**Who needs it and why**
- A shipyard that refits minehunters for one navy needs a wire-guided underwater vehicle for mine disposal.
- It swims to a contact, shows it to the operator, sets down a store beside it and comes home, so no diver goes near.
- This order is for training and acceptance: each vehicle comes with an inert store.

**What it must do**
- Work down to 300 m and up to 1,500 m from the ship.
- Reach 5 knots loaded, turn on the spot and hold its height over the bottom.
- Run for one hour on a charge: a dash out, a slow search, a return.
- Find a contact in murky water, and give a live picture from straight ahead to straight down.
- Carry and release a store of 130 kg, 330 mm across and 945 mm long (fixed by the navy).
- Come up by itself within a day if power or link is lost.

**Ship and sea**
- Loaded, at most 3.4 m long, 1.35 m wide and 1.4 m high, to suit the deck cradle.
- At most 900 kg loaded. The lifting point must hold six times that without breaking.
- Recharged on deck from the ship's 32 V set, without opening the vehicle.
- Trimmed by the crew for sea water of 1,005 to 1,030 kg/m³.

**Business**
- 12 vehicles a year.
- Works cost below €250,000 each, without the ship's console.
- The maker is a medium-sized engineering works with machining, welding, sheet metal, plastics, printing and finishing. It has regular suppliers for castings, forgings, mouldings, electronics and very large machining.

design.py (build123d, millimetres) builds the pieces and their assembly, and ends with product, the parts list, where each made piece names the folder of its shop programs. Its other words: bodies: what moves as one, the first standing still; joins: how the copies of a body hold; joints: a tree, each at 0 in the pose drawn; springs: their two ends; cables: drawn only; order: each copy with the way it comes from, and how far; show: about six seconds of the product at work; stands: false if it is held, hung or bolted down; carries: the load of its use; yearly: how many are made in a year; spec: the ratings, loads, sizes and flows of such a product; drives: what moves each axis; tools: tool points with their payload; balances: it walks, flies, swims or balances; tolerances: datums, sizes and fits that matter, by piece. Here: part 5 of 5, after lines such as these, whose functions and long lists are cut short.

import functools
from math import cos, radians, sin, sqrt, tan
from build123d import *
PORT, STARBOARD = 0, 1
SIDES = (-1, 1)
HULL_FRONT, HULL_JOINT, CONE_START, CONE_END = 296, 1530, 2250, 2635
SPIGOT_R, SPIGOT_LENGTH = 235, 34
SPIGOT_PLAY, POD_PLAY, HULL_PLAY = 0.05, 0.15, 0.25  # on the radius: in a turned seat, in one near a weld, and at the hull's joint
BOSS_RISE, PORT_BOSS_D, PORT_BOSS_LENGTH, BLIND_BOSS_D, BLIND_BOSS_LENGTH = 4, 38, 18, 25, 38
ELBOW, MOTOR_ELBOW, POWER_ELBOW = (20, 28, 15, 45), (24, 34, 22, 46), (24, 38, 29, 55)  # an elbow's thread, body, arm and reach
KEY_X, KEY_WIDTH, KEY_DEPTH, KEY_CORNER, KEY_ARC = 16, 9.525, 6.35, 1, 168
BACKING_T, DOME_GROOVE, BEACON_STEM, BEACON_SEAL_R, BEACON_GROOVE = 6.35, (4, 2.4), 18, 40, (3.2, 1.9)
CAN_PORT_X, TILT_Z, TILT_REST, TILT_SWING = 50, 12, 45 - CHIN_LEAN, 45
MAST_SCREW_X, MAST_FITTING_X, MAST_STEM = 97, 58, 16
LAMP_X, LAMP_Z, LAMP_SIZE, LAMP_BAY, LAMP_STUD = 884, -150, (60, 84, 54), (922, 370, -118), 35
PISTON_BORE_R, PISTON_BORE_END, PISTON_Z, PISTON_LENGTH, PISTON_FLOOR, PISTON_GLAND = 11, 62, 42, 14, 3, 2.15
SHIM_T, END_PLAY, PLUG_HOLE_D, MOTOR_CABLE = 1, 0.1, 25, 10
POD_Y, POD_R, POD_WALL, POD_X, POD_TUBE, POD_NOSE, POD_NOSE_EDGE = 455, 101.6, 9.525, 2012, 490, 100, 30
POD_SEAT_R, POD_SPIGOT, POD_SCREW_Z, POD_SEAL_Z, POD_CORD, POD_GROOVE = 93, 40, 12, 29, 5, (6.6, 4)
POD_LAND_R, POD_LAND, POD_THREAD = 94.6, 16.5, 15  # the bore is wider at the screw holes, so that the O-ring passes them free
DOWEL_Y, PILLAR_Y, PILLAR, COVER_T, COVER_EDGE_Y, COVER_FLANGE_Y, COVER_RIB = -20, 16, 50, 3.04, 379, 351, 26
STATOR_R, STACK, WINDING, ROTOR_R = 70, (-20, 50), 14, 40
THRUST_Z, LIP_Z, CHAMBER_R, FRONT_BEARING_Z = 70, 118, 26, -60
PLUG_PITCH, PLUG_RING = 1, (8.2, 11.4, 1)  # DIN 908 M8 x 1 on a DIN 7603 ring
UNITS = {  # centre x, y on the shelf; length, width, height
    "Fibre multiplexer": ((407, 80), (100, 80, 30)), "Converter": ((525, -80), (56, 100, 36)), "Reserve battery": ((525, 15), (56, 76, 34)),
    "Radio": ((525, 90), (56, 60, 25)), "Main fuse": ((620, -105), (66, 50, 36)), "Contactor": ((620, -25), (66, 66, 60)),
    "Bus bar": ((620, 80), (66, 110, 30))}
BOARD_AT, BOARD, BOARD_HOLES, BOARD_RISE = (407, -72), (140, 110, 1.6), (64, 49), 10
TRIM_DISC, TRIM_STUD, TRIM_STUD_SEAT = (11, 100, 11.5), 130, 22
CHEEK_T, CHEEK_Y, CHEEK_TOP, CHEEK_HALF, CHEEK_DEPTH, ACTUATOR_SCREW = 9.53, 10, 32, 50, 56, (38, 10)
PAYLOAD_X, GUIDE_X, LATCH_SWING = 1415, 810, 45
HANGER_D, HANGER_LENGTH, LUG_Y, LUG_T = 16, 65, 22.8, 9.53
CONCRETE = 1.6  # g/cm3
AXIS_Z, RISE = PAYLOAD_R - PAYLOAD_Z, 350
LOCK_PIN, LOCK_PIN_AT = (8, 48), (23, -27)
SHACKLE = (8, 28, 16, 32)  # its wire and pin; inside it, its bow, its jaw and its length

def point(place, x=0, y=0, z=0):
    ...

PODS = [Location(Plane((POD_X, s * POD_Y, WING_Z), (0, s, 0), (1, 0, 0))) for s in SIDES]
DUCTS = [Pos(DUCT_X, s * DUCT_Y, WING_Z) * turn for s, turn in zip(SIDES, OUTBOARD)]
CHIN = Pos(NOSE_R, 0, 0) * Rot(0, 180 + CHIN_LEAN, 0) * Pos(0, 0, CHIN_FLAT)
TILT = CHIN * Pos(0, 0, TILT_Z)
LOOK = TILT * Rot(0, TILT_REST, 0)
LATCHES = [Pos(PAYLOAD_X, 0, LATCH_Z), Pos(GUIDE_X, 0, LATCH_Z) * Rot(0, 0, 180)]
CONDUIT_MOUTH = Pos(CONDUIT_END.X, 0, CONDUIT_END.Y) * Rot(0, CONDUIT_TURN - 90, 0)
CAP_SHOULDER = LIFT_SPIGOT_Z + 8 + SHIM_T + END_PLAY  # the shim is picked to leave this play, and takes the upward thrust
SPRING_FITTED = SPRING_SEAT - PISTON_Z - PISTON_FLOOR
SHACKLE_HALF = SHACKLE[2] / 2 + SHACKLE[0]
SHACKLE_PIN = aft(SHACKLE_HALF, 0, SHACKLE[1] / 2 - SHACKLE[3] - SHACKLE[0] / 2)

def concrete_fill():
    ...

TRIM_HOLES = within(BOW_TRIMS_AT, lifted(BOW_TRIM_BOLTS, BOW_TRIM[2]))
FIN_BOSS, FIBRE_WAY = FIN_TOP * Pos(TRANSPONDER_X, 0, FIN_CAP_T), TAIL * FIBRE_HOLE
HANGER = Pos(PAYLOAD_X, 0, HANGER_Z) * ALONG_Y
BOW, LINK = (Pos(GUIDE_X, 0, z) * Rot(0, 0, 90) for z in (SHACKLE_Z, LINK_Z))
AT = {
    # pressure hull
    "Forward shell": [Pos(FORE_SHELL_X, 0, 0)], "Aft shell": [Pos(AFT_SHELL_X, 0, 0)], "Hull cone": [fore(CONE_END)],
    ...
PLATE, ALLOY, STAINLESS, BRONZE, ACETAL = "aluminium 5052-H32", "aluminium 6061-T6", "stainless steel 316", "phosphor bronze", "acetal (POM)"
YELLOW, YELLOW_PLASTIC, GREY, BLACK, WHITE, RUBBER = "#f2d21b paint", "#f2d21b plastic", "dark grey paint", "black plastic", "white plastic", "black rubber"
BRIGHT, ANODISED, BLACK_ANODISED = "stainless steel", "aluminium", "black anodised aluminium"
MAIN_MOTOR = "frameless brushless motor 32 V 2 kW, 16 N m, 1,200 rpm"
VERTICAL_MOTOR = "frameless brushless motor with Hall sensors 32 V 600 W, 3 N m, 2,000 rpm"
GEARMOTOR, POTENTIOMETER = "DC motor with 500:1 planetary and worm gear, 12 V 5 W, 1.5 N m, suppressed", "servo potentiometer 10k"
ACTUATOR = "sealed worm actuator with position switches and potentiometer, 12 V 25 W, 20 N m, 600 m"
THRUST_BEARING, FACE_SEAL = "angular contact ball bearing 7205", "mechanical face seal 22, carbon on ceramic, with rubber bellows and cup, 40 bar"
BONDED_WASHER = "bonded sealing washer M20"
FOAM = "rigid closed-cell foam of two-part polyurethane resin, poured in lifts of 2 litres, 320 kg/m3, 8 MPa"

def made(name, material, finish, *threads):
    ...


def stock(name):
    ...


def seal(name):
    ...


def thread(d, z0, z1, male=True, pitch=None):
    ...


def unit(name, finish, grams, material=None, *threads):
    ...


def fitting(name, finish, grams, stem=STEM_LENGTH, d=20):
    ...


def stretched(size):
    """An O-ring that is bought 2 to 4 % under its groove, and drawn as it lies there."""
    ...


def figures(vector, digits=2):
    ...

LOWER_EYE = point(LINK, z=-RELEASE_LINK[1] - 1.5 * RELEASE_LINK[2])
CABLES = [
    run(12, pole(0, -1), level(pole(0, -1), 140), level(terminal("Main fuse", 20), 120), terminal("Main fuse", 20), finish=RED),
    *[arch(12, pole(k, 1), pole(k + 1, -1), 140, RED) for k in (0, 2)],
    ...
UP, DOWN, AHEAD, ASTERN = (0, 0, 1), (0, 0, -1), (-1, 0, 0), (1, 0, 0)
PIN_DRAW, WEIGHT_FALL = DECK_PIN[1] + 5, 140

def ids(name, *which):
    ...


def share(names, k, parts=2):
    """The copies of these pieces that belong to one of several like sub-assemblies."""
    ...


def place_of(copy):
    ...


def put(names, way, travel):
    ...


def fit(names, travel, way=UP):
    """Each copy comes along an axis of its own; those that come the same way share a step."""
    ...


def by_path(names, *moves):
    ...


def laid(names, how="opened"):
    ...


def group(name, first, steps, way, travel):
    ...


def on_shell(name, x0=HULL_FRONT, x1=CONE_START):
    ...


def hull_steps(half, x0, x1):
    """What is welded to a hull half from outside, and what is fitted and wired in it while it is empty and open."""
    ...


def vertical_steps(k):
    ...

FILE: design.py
def cover_steps(k):
    hand, lower = ("Left", "Right")[k // 2], k % 2
    filling = [*laid(ids(hand + " wing foam", lower), "poured"), *fit(share(["Wing foam screw"], k, 4), 25)]
    return group(f"wing cover {k + 1}", ids(hand + " wing cover", lower), filling, (UP, DOWN)[lower], 420)


def pod_steps(k):
    one = lambda *names: share(names, k)
    pair = [step for n in (2 * k, 2 * k + 1) for step in put(ids("Thrust bearing outer", n) + ids("Thrust bearing inner", n), ASTERN, 230)]
    shaft = [*put(one("Encoder magnet"), AHEAD, 10), *fit(one("Rotor key", "Propeller key"), 12), *put(one("Bearing retainer"), ASTERN, 230), *pair, *put(one("Bearing nut"), ASTERN, 200)]
    shaft = [step for step in shaft if step["put"] != one("Rotor key", "Propeller key")]
    motor = [*put(one("Main stator"), AHEAD, 120), *group(f"main shaft {k + 1}", one("Main shaft"), shaft, AHEAD, 340), *fit(one("Retainer screw"), 130),
             *by_path(one("Rotor key"), (0, SIDES[k] * 10, 0), (-130, 0, 0)), *put(one("Main rotor"), AHEAD, 130),
             *put(one("Front bearing outer", "Front bearing inner"), AHEAD, 30), *put(one("End shield"), AHEAD, 50), *fit(one("Shield screw"), 30),
             *fit(one("Encoder"), 10), *fit(one("Encoder screw"), 15), *put(one("Lip seal"), ASTERN, 180),
             *group(f"seal gland {k + 1}", one("Seal gland"), [*put(one("Face seal seat"), ASTERN, 40), *laid(one("Gland O-ring"))], ASTERN, 150),
             *put(one("Face seal head"), ASTERN, 140), *laid(one("Seal circlip")), *fit(ids("Oil plug ring", k), 10),
             *group(f"shroud {k + 1}", one("Shroud spider"), put(one("Shroud"), ASTERN, 40), ASTERN, 120), *fit(one("Spider screw"), 120), *fit(ids("Oil plug", k), 15),
             *by_path(one("Propeller key"), (0, SIDES[k] * 10, 0), (100, 0, 0)), *put(ids(("Left", "Right")[k] + " main propeller"), ASTERN, 100),
             *fit(one("Main propeller washer"), 40), *fit(one("Main propeller nut"), 40), *laid(ids("Pod O-ring", k))]
    nose = [*fit(one("Main driver"), 130), *fit(ids("Driver screw, thread lock", 4 + 2 * k, 5 + 2 * k), 130), *laid(ids("Pod O-ring", 2 + k))]
    pod = [*put(one("Spar"), (0, -SIDES[k], 0), 30), *fit(ids("Power boss", 2 + k), 30), *fit(ids("Power connector", 2 + k), 36),
           *by_path(ids("Power connector nut", 2 + k), (0, SIDES[k] * 30, 0), (-260, 0, 0)), *by_path(one("Pod leak probe"), (0, 0, 20), (200, 0, 0)),
           *group(f"main thruster {k + 1}", one("Motor housing"), motor, ASTERN, 90), *group(f"pod nose {k + 1}", one("Pod nose"), nose, AHEAD, 50),
           *fit(ids("Pod screw", *[6 * end + 3 * k + n for end in (0, 1) for n in range(3)]), 25)]
    return group(f"pod {k + 1}", one("Pod tube"), pod, UP, 560)


def latch_steps(k):
    one = lambda *names: share(names, k)
    out = point(LATCHES[k], 0, 1) - LATCHES[k].position
    away = lambda names, travel, side=1: by_path(names, out * travel * side, (0, 0, -60), (25 * k, 0, -200))
    tackle = [*by_path(ids("Rope shackle"), (0, 0, 3), (60, 0, 0)), *put(ids("Release link"), DOWN, 40), *fit("Shackle pin", 40)]
    hook = group("hook and shackle", one("Latch hook"), tackle, DOWN, 200) if k else put(one("Latch hook"), DOWN, 100)
    return [*away(one("Latch bush")[:1], CHEEK_Y), *away(one("Latch bush")[1:], CHEEK_Y, -1), *hook,
            {"group": f"latch shaft {k + 1}", "steps": [{"put": one("Latch shaft")}, *fit(one("Latch key"), 10)]}, *away([f"@latch shaft {k + 1}"], 68),
            *by_path(one("Hook pin"), out.cross(Vector(UP)) * -66, (0, 0, -260)), *away(one("Latch actuator", "Latch actuator output"), 27), *fit(one("Actuator screw"), 20)]


def front_steps():
    shelf = [*fit([copy for name in UNITS for copy in ids(name)], 70), *fit("Unit screw, thread lock", 70), *fit("Board spacer", 20), *fit("Controller board", 20), *fit("Board screw", 15)]
    return [*fit(ids("Plug seal", 3), 10), *fit(ids("Straight connector", 1, 2) + ids("Depth sensor"), 40), *fit("Sonar", 30), *fit("Sonar screw", 150), *fit("Vertical driver", 30),
            *fit(ids("Driver screw, thread lock", 0, 1, 2, 3), 45), *group("shelf", ids("Shelf"), shelf, ASTERN, 60), *fit("Shelf screw, thread lock", 20), *laid(ids("Front O-ring"))]


def camera_steps():
    unit = lambda k, *names: [*fit(ids("Tilt bearing outer", k) + ids("Tilt bearing inner", k), 10), *fit([copy for name in names for copy in ids(name)], 25)]
    cradle = [*fit(ids("Colour camera") + ids("Low-light camera"), 50), *fit("Camera set screw", 10)]
    tilt = [*group("cradle", ids("Camera cradle"), cradle, point(LOOK, z=1) - LOOK.position, 60), *fit("Tilt stop", 16), *unit(0, "Potentiometer", "Potentiometer shaft"),
            *unit(1, "Tilt gearmotor", "Tilt gearmotor output"), *fit("Tilt unit screw", 25), *fit("Axle set screw", 12)]
    return [*fit(ids("Straight connector", 3), 40), *group("tilt unit", ids("Tilt frame"), tilt, CHIN_WAY, 80), *fit("Tilt frame screw", 90), *laid(ids("Dome O-ring")),
            *fit("Camera dome", 60), *fit("Dome ring", 100), *fit("Dome screw", 25)]


CHIN_WAY = point(CHIN, z=1) - CHIN.position
BEACON_STEPS = [*fit("Beacon flash", 10), *laid(ids("Beacon O-ring")), *fit("Beacon dome", 30), *fit("Beacon ring", 40), *fit("Beacon screw", 15), *fit("Beacon seal", 25, DOWN)]
AFT_COVER_STEPS = [*laid(ids("Aft O-ring")), *fit(ids("Straight connector", 4), 40), *fit("Compass", 20), *fit("Compass screw, thread lock", 25)]
AFT_HULL = [*put(ids("Ring frame", 4), AHEAD, 90), *put(ids("Ring frame", 5), ASTERN, 360), *put(ids("Ring frame", 6), ASTERN, 70), *put(ids("Spigot ring"), AHEAD, 30),
            *put(ids("Hull cone"), ASTERN, 30), *put(ids("Aft ring"), ASTERN, 30), *hull_steps(1, HULL_JOINT, CONE_START),
            *group("aft bulkhead", ids("Aft bulkhead"), AFT_COVER_STEPS, ASTERN, 60), *fit("Aft bulkhead screw", 35), *fit("Clocking pin", 20), *laid(ids("Joint O-ring"))]
TAIL_STEPS = [*by_path(ids("Fibre guide"), FIBRE_WAY.position - point(FIBRE_WAY, z=40), (-260, 0, 0)), *fit("Plate fin", 30), *fit("Upright fin", 30), *fit("Fin cap", 20),
              *fit(ids("Port boss")[-1:], 20), *fit("Fairlead", 30), *fit("Transponder", 25), *fit("Bobbin nut", 10), *laid(ids("Tail foam"), "poured")]
BOBBIN_STEPS = [*put(ids("Fibre pack"), AHEAD, 160), *put(ids("Bobbin lid"), AHEAD, 30), *fit("Bobbin lid screw", 20)]
DUMMY_STEPS = [*put(ids("Dummy end", 0), AHEAD, 20), *put(ids("Dummy end", 1), ASTERN, 20), *put(ids("Dummy lug"), UP, 20), *laid(ids("Dummy fill"), "poured"),
               *fit("Dummy cap", 20, DOWN)]
TRIM_STEPS = [*fit("Trim stud, thread lock", 30), *[step for disc in ids("Trim disc") for step in fit([disc], TRIM_STUD)], *fit("Trim washer", TRIM_STUD), *fit("Trim nut", TRIM_STUD)]
ORDER = [
    {"put": ids("Forward shell")}, *put(ids("Ring frame", 1), ASTERN, 400), *put(ids("Ring frame", 0), ASTERN, 100), *put(ids("Ring frame", 2), AHEAD, 520),
    *put(ids("Ring frame", 3), AHEAD, 230), *put(ids("Front ring"), AHEAD, 30), *put(ids("Socket ring"), ASTERN, 30), *hull_steps(0, HULL_FRONT, HULL_JOINT),
    *group("front bulkhead", ids("Front bulkhead"), front_steps(), AHEAD, 400), *fit("Front bulkhead screw", 45),
    # Three studs, through the draw lugs and the lifting posts, pull the halves shut over their O-rings. With both bulkheads in, a vacuum on a vent port
    # then proves the seals, and holds the joint home while the studs come out and the band goes on. The hull's own pressure parts it again.
    *group("aft hull", ids("Aft shell"), AFT_HULL, ASTERN, 60),
    *[step for k in (0, 1) for step in group(f"band {k + 1}", ids("Band half", k), put(share(["Band key"], k), (0, -SIDES[k], 0), 280), (0, SIDES[k], 0), 320)],
    *put(share(["Band spacer"], 0), UP, 30), *put(share(["Band spacer"], 1), DOWN, 30), *fit("Band bolt", 40), *fit("Band nut", 20),
    *fit("Bow trim weight", 150), *fit("Trim sleeve", 110), *fit(ids("Through bolt washer")[-len(TRIM_HOLES):], 10), *fit("Bow trim screw, thread lock", 130),
    *fit("Anode", 20), *fit("Anode screw, thread lock", 40),

    *put(ids("Searchlight"), UP, 520), *fit("Lamp washer", 25), *fit("Lamp nut", 25), *pod_steps(PORT), *pod_steps(STARBOARD), *fit("Spar screw", 40), *fit("Cover pillar", 20),
    *vertical_steps(PORT), *vertical_steps(STARBOARD), *[step for k in range(4) for step in cover_steps(k)], *fit("Cover screw, thread lock", 15),
    *group("nose", ids("Nose cap"), by_path(ids("Backing ring"), CHIN_WAY * -120, (300, 0, 0)), AHEAD, 200), *fit("Nose screw", 20), *put(ids("Nose band"), AHEAD, 320),
    *fit("Nose band bolt", 25), *fit("Nose band nut", 15), *group("chin camera", ids("Camera can"), camera_steps(), CHIN_WAY, 130), *fit("Chin screw", 40),
    *group("fairing", ids("Dorsal fairing"), laid(ids("Fairing foam"), "poured"), UP, 230),
    *fit(ids("Fairing sleeve") + ids("Float sleeve"), 165), *fit(ids("Through bolt washer")[:-len(TRIM_HOLES)], 10), *fit(ids("Fairing bolt, thread lock") + ids("Float bolt, thread lock"), 190),
    *group("mast", ids("Mast plate"), [*fit(ids("Flasher") + ids("Aerial"), 20), *fit("Mast nut, thread lock", 15)], UP, 20), *fit("Mast screw", 25),
    *group("lifting point", ids("Lifting saddle"), fit("Lifting bail", 10), UP, 20), *fit("Saddle screw, thread lock", 35), *fit("Saddle ear screw", 25),
    *group("tail", ids("Tail tube"), TAIL_STEPS, ASTERN, 60), *fit("Tail screw", 20), *group("bobbin", ids("Bobbin can"), BOBBIN_STEPS, ASTERN, 170), *fit("Bobbin screw, thread lock", 20),
    {"group": "spine", "steps": [{"put": ids("Spine conduit")}, *fit("Conduit cleat", 50)]}, *by_path(["@spine"], point(CONDUIT_MOUTH, z=28) - CONDUIT_MOUTH.position, (0, 0, 120)),
    *fit("Cleat screw, thread lock", 25),
    *latch_steps(0), *latch_steps(1), *fit("Buffer", 15), *TRIM_STEPS,
    *group("guide weight", ids("Guide weight"), [*fit("Eye bolt", 20), *laid(ids("Rope snubber"), "wound")], DOWN, 200), *fit("Deck pin", PIN_DRAW),
    *group("dummy", ids("Dummy shell"), DUMMY_STEPS, DOWN, 150),
    *fit("Hanger bolt", 100), *fit("Hanger nut", 30), *fit("Payload pin", 55),
]


# ---------------------------------------------------------------- the product
def joined(how, *pairs):
    """Each copy of the first piece to its share of the second's, or to the only one."""
    return [[copy, ids(second)[k * len(AT[second]) // len(AT[first])], how] for first, second in pairs for k, copy in enumerate(ids(first))]


def on_hull(*names):
    shell = lambda copy: "Forward shell-1" if place_of(copy).position.X < HULL_JOINT else "Aft shell-1"
    return [[copy, shell(copy), "weld"] for name in names for copy in on_shell(name)]


def hinge(name, place, axis, **more):
    return {"name": name, "type": "hinge", "on": "hull", "moves": name, "at": figures(place.position + (0, 0, AXIS_Z)), "axis": list(axis), **more}


def slide(name, place, axis, travel, **more):
    return {**hinge(name, place, axis, range=[0, travel], **more), "type": "slide"}


HANDS, SIDE_NAMES = ("Left", "Right"), ("port", "starboard")
MAIN_TURNS = ["Main shaft", "Main rotor", "Rotor key", "Propeller key", "Thrust bearing inner", "Front bearing inner", "Bearing nut", "Face seal head", "Encoder magnet",
              "Seal circlip", "Main propeller washer", "Main propeller nut"]
VERTICAL_TURNS = ["Thruster shaft", "Vertical rotor", "Vertical bearing inner", "Drive pin", "Thrust washer", "Vertical propeller washer", "Vertical propeller nut"]
PISTON_STROKE = [CAP_SHOULDER - END_PLAY - PISTON_Z, PISTON_BORE_END - PISTON_Z - PISTON_LENGTH]
HOOKS = ("payload latch", "guide latch")
SPIN = lambda ahead, down: {f"{side} {name}": -s * turn for side, s in zip(SIDE_NAMES, SIDES) for name, turn in (("main", ahead), ("vertical", down))}

product = {
    "name": "Wire-guided mine disposal underwater vehicle, with an inert dummy payload",
    "yearly": 12,
    "pieces": {
        **made("Forward shell", ALLOY, YELLOW),
        **made("Aft shell", ALLOY, YELLOW),
        **made("Hull cone", PLATE, YELLOW),
        **made("Ring frame", PLATE, YELLOW),
        **made("Front ring", ALLOY, YELLOW),
        **made("Socket ring", ALLOY, YELLOW),
        **made("Spigot ring", ALLOY, YELLOW),
        **made("Aft ring", ALLOY, YELLOW),
        **made("Front bulkhead", ALLOY, ANODISED),
        **made("Aft bulkhead", ALLOY, ANODISED),
        **made("Port boss", ALLOY, YELLOW),
        **made("Connector boss", ALLOY, YELLOW),
        **made("Power boss", ALLOY, YELLOW),
        **made("Blind boss", ALLOY, YELLOW),
        **made("Draw lug", PLATE, YELLOW),
        **made("Band half", STAINLESS, BRIGHT),
        **made("Band key", STAINLESS, BRIGHT),
        **made("Nose band", STAINLESS, BRIGHT),
        "Band bolt": stock("ISO4762 M8x35"),
        "Band nut": stock("ISO7040 M8"),
        "Clocking pin": stock("ISO2338 8x40"),
        "Band spacer": unit("spacer ring 8.4 x 16 x 6", BRIGHT, 7, STAINLESS),
        "Nose band bolt": stock("ISO4762 M5x20"),
        "Nose band nut": stock("ISO7040 M5"),
        "Joint O-ring": stretched("448 x 7"),
        "Front O-ring": stretched("465 x 7"),
        "Aft O-ring": stretched("187 x 5"),
        "Front bulkhead screw": stock("ISO4762 M6x40"),
        "Aft bulkhead screw": stock("ISO4762 M6x30"),
        # Each connector, the key switch and the charging socket has its own O-ring in the face that bears on the hull
        "Elbow connector": fitting("right-angle bulkhead connector M20 with its plug, 8 ways, 20 A, 600 m", BLACK, 190),
        "Connector nut": stock("ISO4035 M20x1.5"),
        "Power connector": fitting("right-angle power bulkhead connector M24 with its plug, 2 x 150 A and 3 signal ways, 600 m", BLACK, 380, d=POWER_ELBOW[0]),
        "Motor connector": fitting("right-angle bulkhead connector M24 with its plug, 3 x 50 A and 5 signal ways, 600 m", BLACK, 290, d=MOTOR_ELBOW[0]),
        "Power connector nut": stock("ISO4035 M24x1.5"),
        "Straight connector": fitting("bulkhead connector M20 with its plug, 600 m", BLACK, 170),
        "Plug seal": unit(BONDED_WASHER, BRIGHT, 4, STAINLESS),
        "Air coupling": fitting("self-closing air coupling M20 with sealed pressure cap, for purging and the vacuum test, 600 m", BRIGHT, 115, 16),
        "Relief valve": fitting("subsea relief valve M20, opens outward at 0.3 bar, 600 m", BRIGHT, 90, 16),
        "Key switch": fitting("sealed three-pole key switch M20, 40 V 10 A, the stop button on deck", BLACK, 120),
        "Charging socket": fitting("charging socket M20 with pressure cap, 40 V 30 A", BLACK, 150),
        "Depth sensor": fitting("depth sensor M20, 40 bar, 4 to 20 mA", BRIGHT, 140),
        "Anode": unit("zinc disc anode 70", "zinc", 480, "zinc"),
        "Anode screw, thread lock": stock("ISO4762 M10x20"),
        **made("Rail", ACETAL, WHITE),
        "Rail screw, thread lock": stock("ISO4762 M5x40"),
        **made("Tray", PLATE, ANODISED),
        "Tray screw": stock("ISO4762 M6x16"),
        "Battery block": unit("sealed lead-acid battery block 8 V 200 Ah", "grey plastic", 49000),
        **made("Hold-down bar", ALLOY, ANODISED),
        "Tie rod": stock("ROD M8x280"),
        "Tie rod nut": stock("ISO7040 M8"),
        "Bow trim weight": unit("lead trim weight 8.5 kg, coated", GREY, 8500, "lead"),
        **made("Trim sleeve", ALLOY, ANODISED),
        "Bow trim screw, thread lock": stock("ISO4762 M10x80"),
        "Trim stud, thread lock": stock("ROD M10x130"),
        "Trim disc": unit("lead trim disc 1 kg, coated", GREY, 1000, "lead"),
        "Trim washer": unit("large washer ISO 7093 M10", BRIGHT, 12, STAINLESS),
        "Trim nut": stock("ISO7040 M10"),
        "Leak probe": unit("leak probe", BLACK, 15),
        "Probe screw": stock("ISO4762 M6x20"),
        "Pod leak probe": unit("self-adhesive leak probe strip", BLACK, 4),
        "Hydrogen detector": unit("hydrogen detector 18 to 40 V 1 W, trips at 1 %, with sealed cut-out relays for 40 A and 10 A", BLACK, 150),
        "Hydrogen catalyst": unit("palladium catalyst cartridge with desiccant, recombines 3 litres of hydrogen an hour", ANODISED, 110),
        "Joint connector": unit("keyed modular connector pair: 2 x 250 A, 40 A, 16 signal ways and one fibre", "grey plastic", 520),
        "Feed connector": unit("keyed, latching power connector pair: 2 x 150 A and 3 signal ways", "grey plastic", 220),
        "Frame unit screw, thread lock": stock("ISO4762 M4x12"),
        **made("Shelf", PLATE, ANODISED),
        "Shelf screw, thread lock": stock("ISO4762 M6x16"),
        "Fibre multiplexer": unit("fibre multiplexer, two video and four serial channels, 12 V 5 W", ANODISED, 300),
        "Converter": unit("DC converter 18 to 40 V in, 12 V 150 W out, fused", BLACK, 350),
        "Compass": unit("gyro-aided magnetic compass and attitude sensor 12 V 1 W, RS-485", BLACK, 40),
        "Compass screw, thread lock": stock("ISO4762 M4x10"),
        "Reserve battery": unit("NiMH reserve battery 10.8 V 2.5 Ah with its charger, thermistor and 5 A fuse", BLACK, 330),
        "Radio": unit("radio receiver with outside aerial, 12 V 1 W", ANODISED, 120),
        "Main fuse": unit("fuse block 58 V: main fuse 250 A, branch fuses 40 A and 10 A", BLACK, 180),
        "Contactor": unit("sealed contactor 250 A, coil 12 V 5 W", BLACK, 450),
        "Bus bar": unit("two-pole bus bar, a terminal block with branch fuses, 250 A", BLACK, 520, "copper"),
        "Unit screw, thread lock": stock("ISO4762 M4x8"),
        "Vertical driver": unit("brushless motor driver 32 V 40 A, RS-485", ANODISED, 380),
        "Main driver": unit("brushless motor driver 32 V 150 A with a switch input, RS-485", ANODISED, 450),
        "Driver screw, thread lock": stock("ISO4762 M4x10"),
        **made("Controller board", "FR4", "green plastic"),
        "Board spacer": unit("hexagon spacer M3 x 10, male and female", BRIGHT, 2, STAINLESS, thread(3, 0, -6), thread(3, BOARD_RISE, 2.5, False)),
        "Board screw": stock("ISO4762 M3x8"),
        "Sonar": unit("imaging sonar head, 300 m, 12 V 25 W", BLACK, 5200),
        "Sonar screw": stock("ISO4762 M6x16"),
        **made("Nose cap", "ASA", YELLOW_PLASTIC),
        "Nose screw": stock("ISO10642 M4x14"),
        **made("Backing ring", PLATE, ANODISED),
        **made("Camera can", ALLOY, BLACK_ANODISED),
        "Camera dome": unit("acrylic dome window 180, 500 m", "clear", 480, "acrylic"),
        **made("Dome ring", ALLOY, BLACK_ANODISED),
        "Dome O-ring": seal("ORING 173x3"),
        "Dome screw": stock("ISO4762 M5x20"),
        "Chin screw": stock("ISO4762 M5x35"),
        **made("Tilt frame", ALLOY, BLACK_ANODISED),
        "Tilt frame screw": stock("ISO4762 M4x12"),
        **made("Camera cradle", ALLOY, BLACK_ANODISED),
        "Colour camera": unit("colour bullet camera 12 V 1 W", BLACK, 45),
        "Low-light camera": unit("monochrome low-light bullet camera 12 V 1 W", BLACK, 45),
        "Camera set screw": stock("ISO4026 M4x6"),
        "Axle set screw": stock("ISO4026 M3x8"),
        "Tilt bearing outer": stock("BEARING 686"),
        "Tilt bearing inner": stock("BEARING 686"),
        "Tilt stop": stock("ISO2338 3x14"),
        "Potentiometer": unit(POTENTIOMETER, BLACK, 14),
        "Potentiometer shaft": unit(POTENTIOMETER, BRIGHT, 6),
        "Tilt gearmotor": unit(GEARMOTOR, ANODISED, 120),
        "Tilt gearmotor output": unit(GEARMOTOR, BRIGHT, 6),
        "Tilt unit screw": stock("ISO4762 M3x8"),
        "Beacon seal": unit(BONDED_WASHER, BRIGHT, 4, STAINLESS),
        **made("Beacon base", ALLOY, BLACK_ANODISED, thread(20, -3, -BEACON_STEM)),
        "Beacon flash": unit("LED flash module 12 V 3 W", ANODISED, 25),
        "Beacon dome": unit("polycarbonate beacon dome 80, 500 m", "clear", 40, "PC"),
        **made("Beacon ring", ALLOY, ANODISED),
        "Beacon O-ring": seal("ORING 77.5x2.5"),
        "Beacon screw": stock("ISO10642 M3x12"),
        **made("Dorsal fairing", "HDPE", YELLOW_PLASTIC),
        "Fairing foam": unit(FOAM, WHITE, 9180, "polyurethane resin"),
        **made("Fairing sleeve", ALLOY, ANODISED),
        **made("Float sleeve", ALLOY, ANODISED),
        "Through bolt washer": unit("large washer ISO 7093 M10", BRIGHT, 12, STAINLESS),
        "Fairing bolt, thread lock": stock("ISO4762 M10x180"),
        "Float bolt, thread lock": stock("ISO4762 M10x170"),
        **made("Lifting post", ALLOY, YELLOW),
        **made("Lifting saddle", STAINLESS, BRIGHT),
        **made("Lifting bail", STAINLESS, BRIGHT),
        "Saddle screw, thread lock": stock("ISO4762 M12x30"),
        "Saddle ear screw": stock("TAPPING 4.2x19"),
        **made("Mast plate", ACETAL, BLACK),
        "Mast screw": stock("TAPPING 4.2x19"),
        "Flasher": unit("recovery flasher lamp 12 V 3 W, 600 m", BLACK, 110, None, thread(12, 0, -MAST_STEM)),
        "Aerial": unit("whip aerial, 600 m", BLACK, 25, None, thread(12, 0, -MAST_STEM)),
        "Mast nut, thread lock": stock("ISO4035 M12"),
        **made("Spine conduit", ALLOY, "black paint"),
        **made("Conduit cleat", PLATE, "black paint"),
        "Cleat screw, thread lock": stock("ISO4762 M10x20"),
        **made("Tail tube", PLATE, YELLOW),
        "Tail foam": unit(FOAM, WHITE, 4410, "polyurethane resin"),
        "Tail screw": stock("ISO10642 M6x16"),
        **made("Plate fin", PLATE, YELLOW),
        **made("Upright fin", PLATE, YELLOW),
        **made("Fin cap", PLATE, YELLOW),
        **made("Fairlead", ALLOY, "black paint"),
        "Transponder": fitting("acoustic tracking transponder 12 V 2 W, 600 m", BLACK, 290, PORT_BOSS_LENGTH),
        **made("Fibre guide", ALLOY, YELLOW),
        "Bobbin nut": stock("CLINCH M5"),
        **made("Bobbin can", ACETAL, BLACK),
        **made("Bobbin lid", ACETAL, BLACK),
        "Fibre pack": unit("optical fibre pack, 2,000 m, pays out from inside", WHITE, 1900),
        "Bobbin screw, thread lock": stock("ISO4762 M5x20"),
        "Bobbin lid screw": stock("ISO10642 M4x16"),
        **made("Port float", "HDPE", YELLOW_PLASTIC),
        **made("Starboard float", "HDPE", YELLOW_PLASTIC),
        "Port float foam": unit(FOAM, WHITE, 3540, "polyurethane resin"),
        "Starboard float foam": unit(FOAM, WHITE, 3540, "polyurethane resin"),
        "Float vent screw": stock("TAPPING 4.2x19"),
        **made("Float pad", ALLOY, YELLOW),
        **made("Lamp pad", ALLOY, YELLOW),
        "Searchlight": unit("LED searchlight 12 V 20 W, 600 m", BLACK, 490, None, thread(10, 0, -LAMP_STUD)),
        "Lamp washer": stock("ISO7089 M10"),
        "Lamp nut": stock("ISO7040 M10"),
        **made("Spar pad", ALLOY, YELLOW),
        **made("Spar", ALLOY, YELLOW),
        "Spar screw": stock("ISO4762 M12x35"),
        "Spar dowel": stock("ISO2338 10x30"),
        "Cover pillar": unit("hexagon spacer M6 x 50, male and female", BRIGHT, 55, STAINLESS, thread(6, 0, -12), thread(6, PILLAR, PILLAR - 15, False)),
        "Cover screw, thread lock": stock("ISO7380 M6x12"),
        **made("Left wing cover", PLATE, YELLOW),
        **made("Right wing cover", PLATE, YELLOW),
        "Left wing foam": unit(FOAM, WHITE, 590, "polyurethane resin"),
        "Right wing foam": unit(FOAM, WHITE, 590, "polyurethane resin"),
        "Wing foam screw": stock("TAPPING 4.2x19"),
        **made("Duct", ALLOY, YELLOW),
        **made("Duct flange", PLATE, YELLOW),
        **made("Thruster cap", ALLOY, YELLOW),
        **made("Thruster case", ALLOY, YELLOW),
        **made("Thruster shaft", STAINLESS, BRIGHT),
        "Vertical stator": unit(VERTICAL_MOTOR, "copper", 720),
        "Vertical rotor": unit(VERTICAL_MOTOR, "blackened steel", 320),
        "Vertical bearing outer": stock("BEARING 6001"),
        "Vertical bearing inner": stock("BEARING 6001"),
        "Vertical shaft seal": seal("rotary shaft seal 12 x 22 x 7, pressure type, 5 bar"),
        "Cap O-ring": stretched("64 x 2.5"),
        "Thruster gland": unit("potted cable penetrator M12, 600 m", BRIGHT, 14, STAINLESS, thread(12, 0, -5, pitch=1.5)),
        "Bearing shim": unit("shim ring DIN 988 20 x 28 x 1", "steel", 2.3, "spring steel"),
        **made("Compensator piston", ACETAL, WHITE),
        **made("Compensator spring", STAINLESS, BRIGHT),
        "Spring seat": {"bought": "NYLON M8", "finish": WHITE, "material": "PA6"},
        "Piston O-ring": stretched("17 x 2.5"),
        "Case screw": stock("ISO10642 M3x12"),
        "Arm screw": stock("ISO10642 M4x16"),
        **made("Left vertical propeller", "aluminium A356", "black paint"),
        **made("Right vertical propeller", "aluminium A356", "black paint"),
        "Drive pin": stock("ISO2338 3x24"),
        "Thrust washer": stock("ISO7089 M10"),
        "Vertical propeller washer": stock("ISO7089 M8"),
        "Vertical propeller nut": stock("ISO7040 M8"),
        **made("Pod tube", ALLOY, YELLOW),
        **made("Pod nose", ALLOY, YELLOW),
        **made("Motor housing", ALLOY, YELLOW),
        **made("End shield", ALLOY, ANODISED),
        **made("Bearing retainer", ALLOY, ANODISED),
        **made("Seal gland", ALLOY, YELLOW),
        **made("Main shaft", STAINLESS, BRIGHT),
        **made("Shroud spider", ALLOY, YELLOW),
        **made("Shroud", ALLOY, YELLOW),
        "Main stator": unit(MAIN_MOTOR, "copper", 6300),
        "Main rotor": unit(MAIN_MOTOR, "blackened steel", 2200),
        "Pod O-ring": stretched("174 x 5"),
        "Pod screw": stock("ISO10642 M6x20"),
        "Thrust bearing outer": unit(THRUST_BEARING, "steel", 85, "bearing steel 100Cr6"),
        "Thrust bearing inner": unit(THRUST_BEARING, "steel", 45, "bearing steel 100Cr6"),
        "Front bearing outer": stock("BEARING 6205"),
        "Front bearing inner": stock("BEARING 6205"),
        "Bearing nut": unit("self-locking bearing nut KM5, M25 x 1.5", "steel", 25, "steel C45", thread(25, 0, 7, False, 1.5)),
        "Lip seal": seal("pressure lip seal 22 x 35 x 7, PTFE lip in a rubber case, 40 bar"),
        "Seal circlip": unit("circlip DIN 471 22 x 1.2", BRIGHT, 2, "stainless spring steel 301"),
        "Face seal head": unit(FACE_SEAL, BRIGHT, 60),
        "Face seal seat": unit(FACE_SEAL, WHITE, 20),
        "Gland O-ring": stretched("47 x 2.5"),
        "Rotor key": unit("parallel key DIN 6885 A 10 x 8 x 50", BRIGHT, 30, STAINLESS),
        "Propeller key": unit("parallel key DIN 6885 A 6 x 6 x 40", BRIGHT, 11, STAINLESS),
        "Oil plug": unit("screw plug DIN 908 M8 x 1", BRIGHT, 5, STAINLESS, thread(8, 0, -8, pitch=PLUG_PITCH)),
        "Oil plug ring": unit("sealing ring DIN 7603 A 8 x 11.5", ANODISED, 0.2, "aluminium 1050-H14"),
        "Encoder magnet": {"bought": "MAGNET 6x3"},
        "Encoder": unit("magnetic shaft encoder 12 bit, 5 V", BLACK, 15),
        "Encoder screw": stock("ISO4762 M3x12"),
        "Shield screw": stock("ISO4762 M6x25"),
        "Retainer screw": stock("ISO4762 M4x14"),
        "Spider screw": stock("ISO4762 M6x30"),
        **made("Left main propeller", BRONZE, "bronze"),
        **made("Right main propeller", BRONZE, "bronze"),
        "Main propeller washer": stock("ISO7089 M16"),
        "Main propeller nut": stock("ISO7040 M16"),
        **made("Latch cheek", ALLOY, YELLOW),
        **made("Latch bush", ACETAL, WHITE),
        **made("Latch hook", BRONZE, "bronze"),
        **made("Latch shaft", STAINLESS, BRIGHT),
        "Latch key": unit("parallel key DIN 6885 A 5 x 5 x 16", BRIGHT, 3, STAINLESS),
        "Hook pin": stock("ISO2338 5x32"),
        "Latch actuator": unit(ACTUATOR, BLACK, 780),
        "Latch actuator output": unit(ACTUATOR, BRIGHT, 80),
        "Actuator screw": stock("ISO4762 M5x16"),
        **made("Steady", PLATE, YELLOW),
        "Buffer": unit("rubber buffer 25 x 20, 45 Shore, with M6 stud", RUBBER, 18, "rubber CR", thread(6, 0, -10)),
        **made("Belly fairing", PLATE, YELLOW),
        **made("Guide weight", STAINLESS, BRIGHT),
        "Eye bolt": unit("eye bolt DIN 580 M10", BRIGHT, 110, STAINLESS, thread(10, 0, -17)),
        "Rope snubber": unit("shock cord 16 mm x 1.1 m with spliced ends, stretches 100 % at 650 N", RUBBER, 230, "rubber EPDM"),
        "Deck pin": unit("ring-pull ball lock pin 16 x 200 with lanyard", BRIGHT, 400, STAINLESS),
        "Payload pin": unit("ring-pull ball lock pin 8 x 48 with lanyard", BRIGHT, 60, STAINLESS),
        "Rope shackle": unit("bow shackle 8 mm for a flush pin, 750 kg working load", BRIGHT, 60, STAINLESS,
                             {**thread(8, 0, 0, False), "from": figures(point(SHACKLE_PIN, z=-SHACKLE[0] - SHACKLE[2])), "to": figures(point(SHACKLE_PIN, z=-2 * SHACKLE_HALF))}),
        "Shackle pin": unit("flush shackle pin M8 with hexagon socket", BRIGHT, 12, STAINLESS, thread(8, -SHACKLE[0] - SHACKLE[2], -2 * SHACKLE_HALF)),
        "Release link": unit("galvanic timed release link, one day, 100 kg", "zinc", 18),
        **made("Dummy shell", PLATE, GREY),
        **made("Dummy end", PLATE, GREY),
        **made("Dummy cap", PLATE, GREY),
        **made("Dummy lug", PLATE, GREY),
        "Dummy fill": unit("lightweight concrete 1,600 kg/m3, poured, inert", GREY, round(concrete_fill().volume * CONCRETE / 1000, -2), "concrete"),
        "Hanger bolt": unit("shoulder screw ISO 7379 16 x 65, M12", BRIGHT, 155, STAINLESS, thread(12, -HANGER_LENGTH, -HANGER_LENGTH - 18)),
        "Hanger nut": stock("ISO7040 M12"),
    },
    "bodies": {
        "hull": ["Forward shell-1"],
        **{f"{SIDE_NAMES[k]} main": share(MAIN_TURNS, k) + ids(HANDS[k] + " main propeller") for k in (PORT, STARBOARD)},
        **{f"{SIDE_NAMES[k]} vertical": share(VERTICAL_TURNS, k) + ids(HANDS[k] + " vertical propeller") for k in (PORT, STARBOARD)},
        **{f"{SIDE_NAMES[k]} compensator": share(["Compensator piston", "Piston O-ring"], k) for k in (PORT, STARBOARD)},
        "camera": share(["Camera cradle", "Colour camera", "Low-light camera", "Camera set screw", "Axle set screw", "Tilt bearing inner", "Potentiometer shaft",
                         "Tilt gearmotor output"], 0, 1),
        **{name: share(["Latch hook", "Latch shaft", "Latch key", "Hook pin", "Latch actuator output"], k) for k, name in enumerate(HOOKS)},
        "payload": share(["Dummy shell", "Dummy end", "Dummy cap", "Dummy lug", "Dummy fill", "Hanger bolt", "Hanger nut"], 0, 1),
        "payload pin": ids("Payload pin"), "shackle": share(["Rope shackle", "Shackle pin"], 0, 1), "release link": ids("Release link"),
        "guide weight": share(["Guide weight", "Eye bolt", "Rope snubber"], 0, 1), "deck pin": ids("Deck pin"),
    },
    "joins": [
        # TIG and MIG welds
        *on_hull("Ring frame", "Port boss", "Connector boss", "Power boss", "Blind boss", "Draw lug", "Lifting post", "Steady", "Spar pad", "Float pad", "Lamp pad",
                 "Latch cheek", "Belly fairing"),
        *[[boss, tube, "weld"] for boss, tube in zip(ids("Power boss", 2, 3) + ids("Port boss")[-1:], ids("Pod tube") + ids("Fin cap"))],
        *joined("weld", ("Front ring", "Forward shell"), ("Socket ring", "Forward shell"), ("Spigot ring", "Aft shell"), ("Hull cone", "Aft shell"), ("Aft ring", "Hull cone"),
                ("Band key", "Band half"), ("Lifting bail", "Lifting saddle"), ("Plate fin", "Tail tube"), ("Upright fin", "Tail tube"), ("Fin cap", "Upright fin"),
                ("Fairlead", "Upright fin"), ("Duct flange", "Duct"), ("Spar", "Pod tube"), ("Shroud", "Shroud spider"), ("Conduit cleat", "Spine conduit"),
                ("Fibre guide", "Tail tube"), ("Dummy end", "Dummy shell"), ("Dummy cap", "Dummy end"), ("Dummy lug", "Dummy shell")),
        # The face seal's head and seat grip by their rubber bellows and cup, and the circlip backs the head
        *joined("press", ("Spar dowel", "Spar pad"), ("Tilt stop", "Tilt frame"), ("Tilt bearing outer", "Tilt frame"), ("Vertical bearing inner", "Thruster shaft"),
                ("Vertical shaft seal", "Thruster case"), ("Drive pin", "Thruster shaft"), ("Front bearing inner", "Main shaft"), ("Lip seal", "Motor housing"),
                ("Face seal head", "Main shaft"), ("Face seal seat", "Seal gland"), ("Latch bush", "Latch cheek"), ("Hook pin", "Latch hook"),
                ("Clocking pin", "Spigot ring"), ("Bobbin nut", "Tail tube")),
        # retaining compound and epoxy; the probes' own adhesive; the foam of the tail and the wing covers bonds itself to the primer as it cures
        *joined("glue", ("Main stator", "Motor housing"), ("Main rotor", "Main shaft"), ("Vertical stator", "Thruster case"), ("Vertical rotor", "Thruster shaft"),
                ("Encoder magnet", "Main shaft"), ("Beacon flash", "Beacon base"), ("Pod leak probe", "Pod tube"), ("Tail foam", "Tail tube"),
                ("Left wing foam", "Left wing cover"), ("Right wing foam", "Right wing cover")),
        ["Nose band-1", "Front ring-1", "clamp"], ["Rope snubber-1", "Guide weight-1", "tie"],
    ],
    "joints": [
        *[hinge(f"{SIDE_NAMES[k]} main", PODS[k], ASTERN) for k in (PORT, STARBOARD)],
        *[hinge(f"{SIDE_NAMES[k]} vertical", DUCTS[k], UP) for k in (PORT, STARBOARD)],
        *[{**slide(f"{SIDE_NAMES[k]} compensator", AT["Compensator piston"][k], UP, 0, holds_by="load"), "range": PISTON_STROKE} for k in (PORT, STARBOARD)],
        hinge("camera", TILT, (0, 1, 0), range=[-TILT_SWING, TILT_SWING]),
        # On deck and under the crane a pin locks the payload's hook to its cheeks; its lanyard pulls it once the vehicle floats.
        slide("payload pin", AT["Payload pin"][0], (0, -1, 0), LOCK_PIN[1] + 5, loose=True),
        hinge("payload latch", LATCHES[0], (0, -1, 0), range=[0, LATCH_SWING], after={"payload pin": LOCK_PIN[1] + 5}),
        hinge("guide latch", LATCHES[1], (0, 1, 0), range=[0, LATCH_SWING]),
        slide("payload", HANGER, DOWN, RISE, comes_out=True, after={"payload latch": LATCH_SWING}, holds_by="load"),
        slide("shackle", BOW, DOWN, 150, comes_out=True, after={"guide latch": LATCH_SWING}, holds_by="load"),
        hinge("release link", Pos(point(BOW * SHACKLE_PIN, z=-SHACKLE_HALF)), (0, 1, 0), range=[-15, 15], slack=True, on="shackle",
              after={"deck pin": PIN_DRAW, "guide weight": WEIGHT_FALL}),
        # The deck pin goes in from the side on which the crew stands. It is drawn on deck, or by its lanyard once the vehicle floats.
        slide("deck pin", AT["Deck pin"][0], (0, -1, 0), PIN_DRAW, loose=True, on="release link"),
        {**slide("guide weight", Pos(LOWER_EYE), DOWN, WEIGHT_FALL, after={"deck pin": PIN_DRAW}, holds_by=["Guide weight-1", "Deck pin-1"], on="release link"), "type": "cord"},
    ],
    "springs": [{"copy": copy, "from": [f"{side} compensator", figures(point(place_of(copy), z=AXIS_Z))], "to": ["hull", figures(point(place_of(copy), z=AXIS_Z + SPRING_FITTED))]}
                for side, copy in zip(SIDE_NAMES, ids("Compensator spring"))],
    "drives": [
        *[{"joint": f"{SIDE_NAMES[k]} main", "by": share(["Main stator", "Main rotor"], k), "rated": 16, "peak": 30, "speed": 7200} for k in (PORT, STARBOARD)],
        *[{"joint": f"{SIDE_NAMES[k]} vertical", "by": share(["Vertical stator", "Vertical rotor"], k), "rated": 3, "peak": 5, "speed": 12000} for k in (PORT, STARBOARD)],
        {"joint": "camera", "by": ["Tilt gearmotor-1", "Tilt gearmotor output-1"], "rated": 1.5, "peak": 2, "speed": 20},
        *[{"joint": name, "by": share(["Latch actuator", "Latch actuator output"], k), "rated": 20, "peak": 30, "speed": 50} for k, name in enumerate(HOOKS)],
    ],
    "tools": [{"on": "Latch cheek-1", "at": figures(HANGER.position + (0, -CHEEK_Y, AXIS_Z)), "payload_kg": 130}],
    "carries": [{"on": ["Latch hook-1"], "newtons": 1275}],
    "tolerances": {
        "Motor housing": {"general": "ISO 2768-mK", "datums": [[POD_R - 4, 0, 0], [0, POD_SEAT_R - POD_PLAY, -POD_LAND - 4]],
                          "features": [{"at": [0, 26, THRUST_Z + 15], "size": "H7", "ra": 0.8}, {"at": [0, STATOR_R, 0], "size": "H8"}]},
        "Main shaft": {"general": "ISO 2768-fH", "datums": [[0, 14, THRUST_Z], [0, 12.5, THRUST_Z + 15]],
                       "features": [{"at": [0, 12.5, THRUST_Z + 15], "size": "js6", "ra": 0.8}, {"at": [0, 11, LIP_Z + 3], "size": "h8", "ra": 0.4}]},
        "Socket ring": {"general": "ISO 2768-mK", "datums": [[SPIGOT_R + 15, 0, 0]], "features": [{"at": [SPIGOT_R, 0, -KEY_X], "size": "H9", "ra": 1.6}]},
    },
    "balances": True,  # it swims
    "stands": False,  # out of the water it hangs from its bail or lies in the ship's cradle
    "cables": CABLES,
    "order": ORDER,
    "show": [
        {"move": {"payload pin": LOCK_PIN[1] + 5, "deck pin": PIN_DRAW}, "seconds": 0.3},
        {"move": {**SPIN(1080, 720), "guide weight": WEIGHT_FALL}, "seconds": 1.6, "steady": True}, {"light": True, "seconds": 0.3},
        {"move": {**SPIN(1260, 1440), "camera": TILT_SWING}, "seconds": 0.8}, {"move": {**SPIN(1260, 2160), "camera": -TILT_SWING}, "seconds": 1},
        {"move": {"payload latch": LATCH_SWING}, "seconds": 0.5}, {"move": {"payload": RISE, "guide latch": LATCH_SWING, **SPIN(1260, 1440)}, "seconds": 0.9},
        {"move": {**SPIN(360, 720), "camera": 0, "shackle": 150}, "seconds": 1.2, "steady": True},
    ],
    # The watts are those of all drives at once; an hour's run averages about 3 kW.
    "spec": {"size": [3050, 1214, 1265], "grams": 760000, "depth_m": 300, "volts": 32, "watts": 5400, "run_hours": 1, "ip": 68, "use": "underwater, sea water"},
}
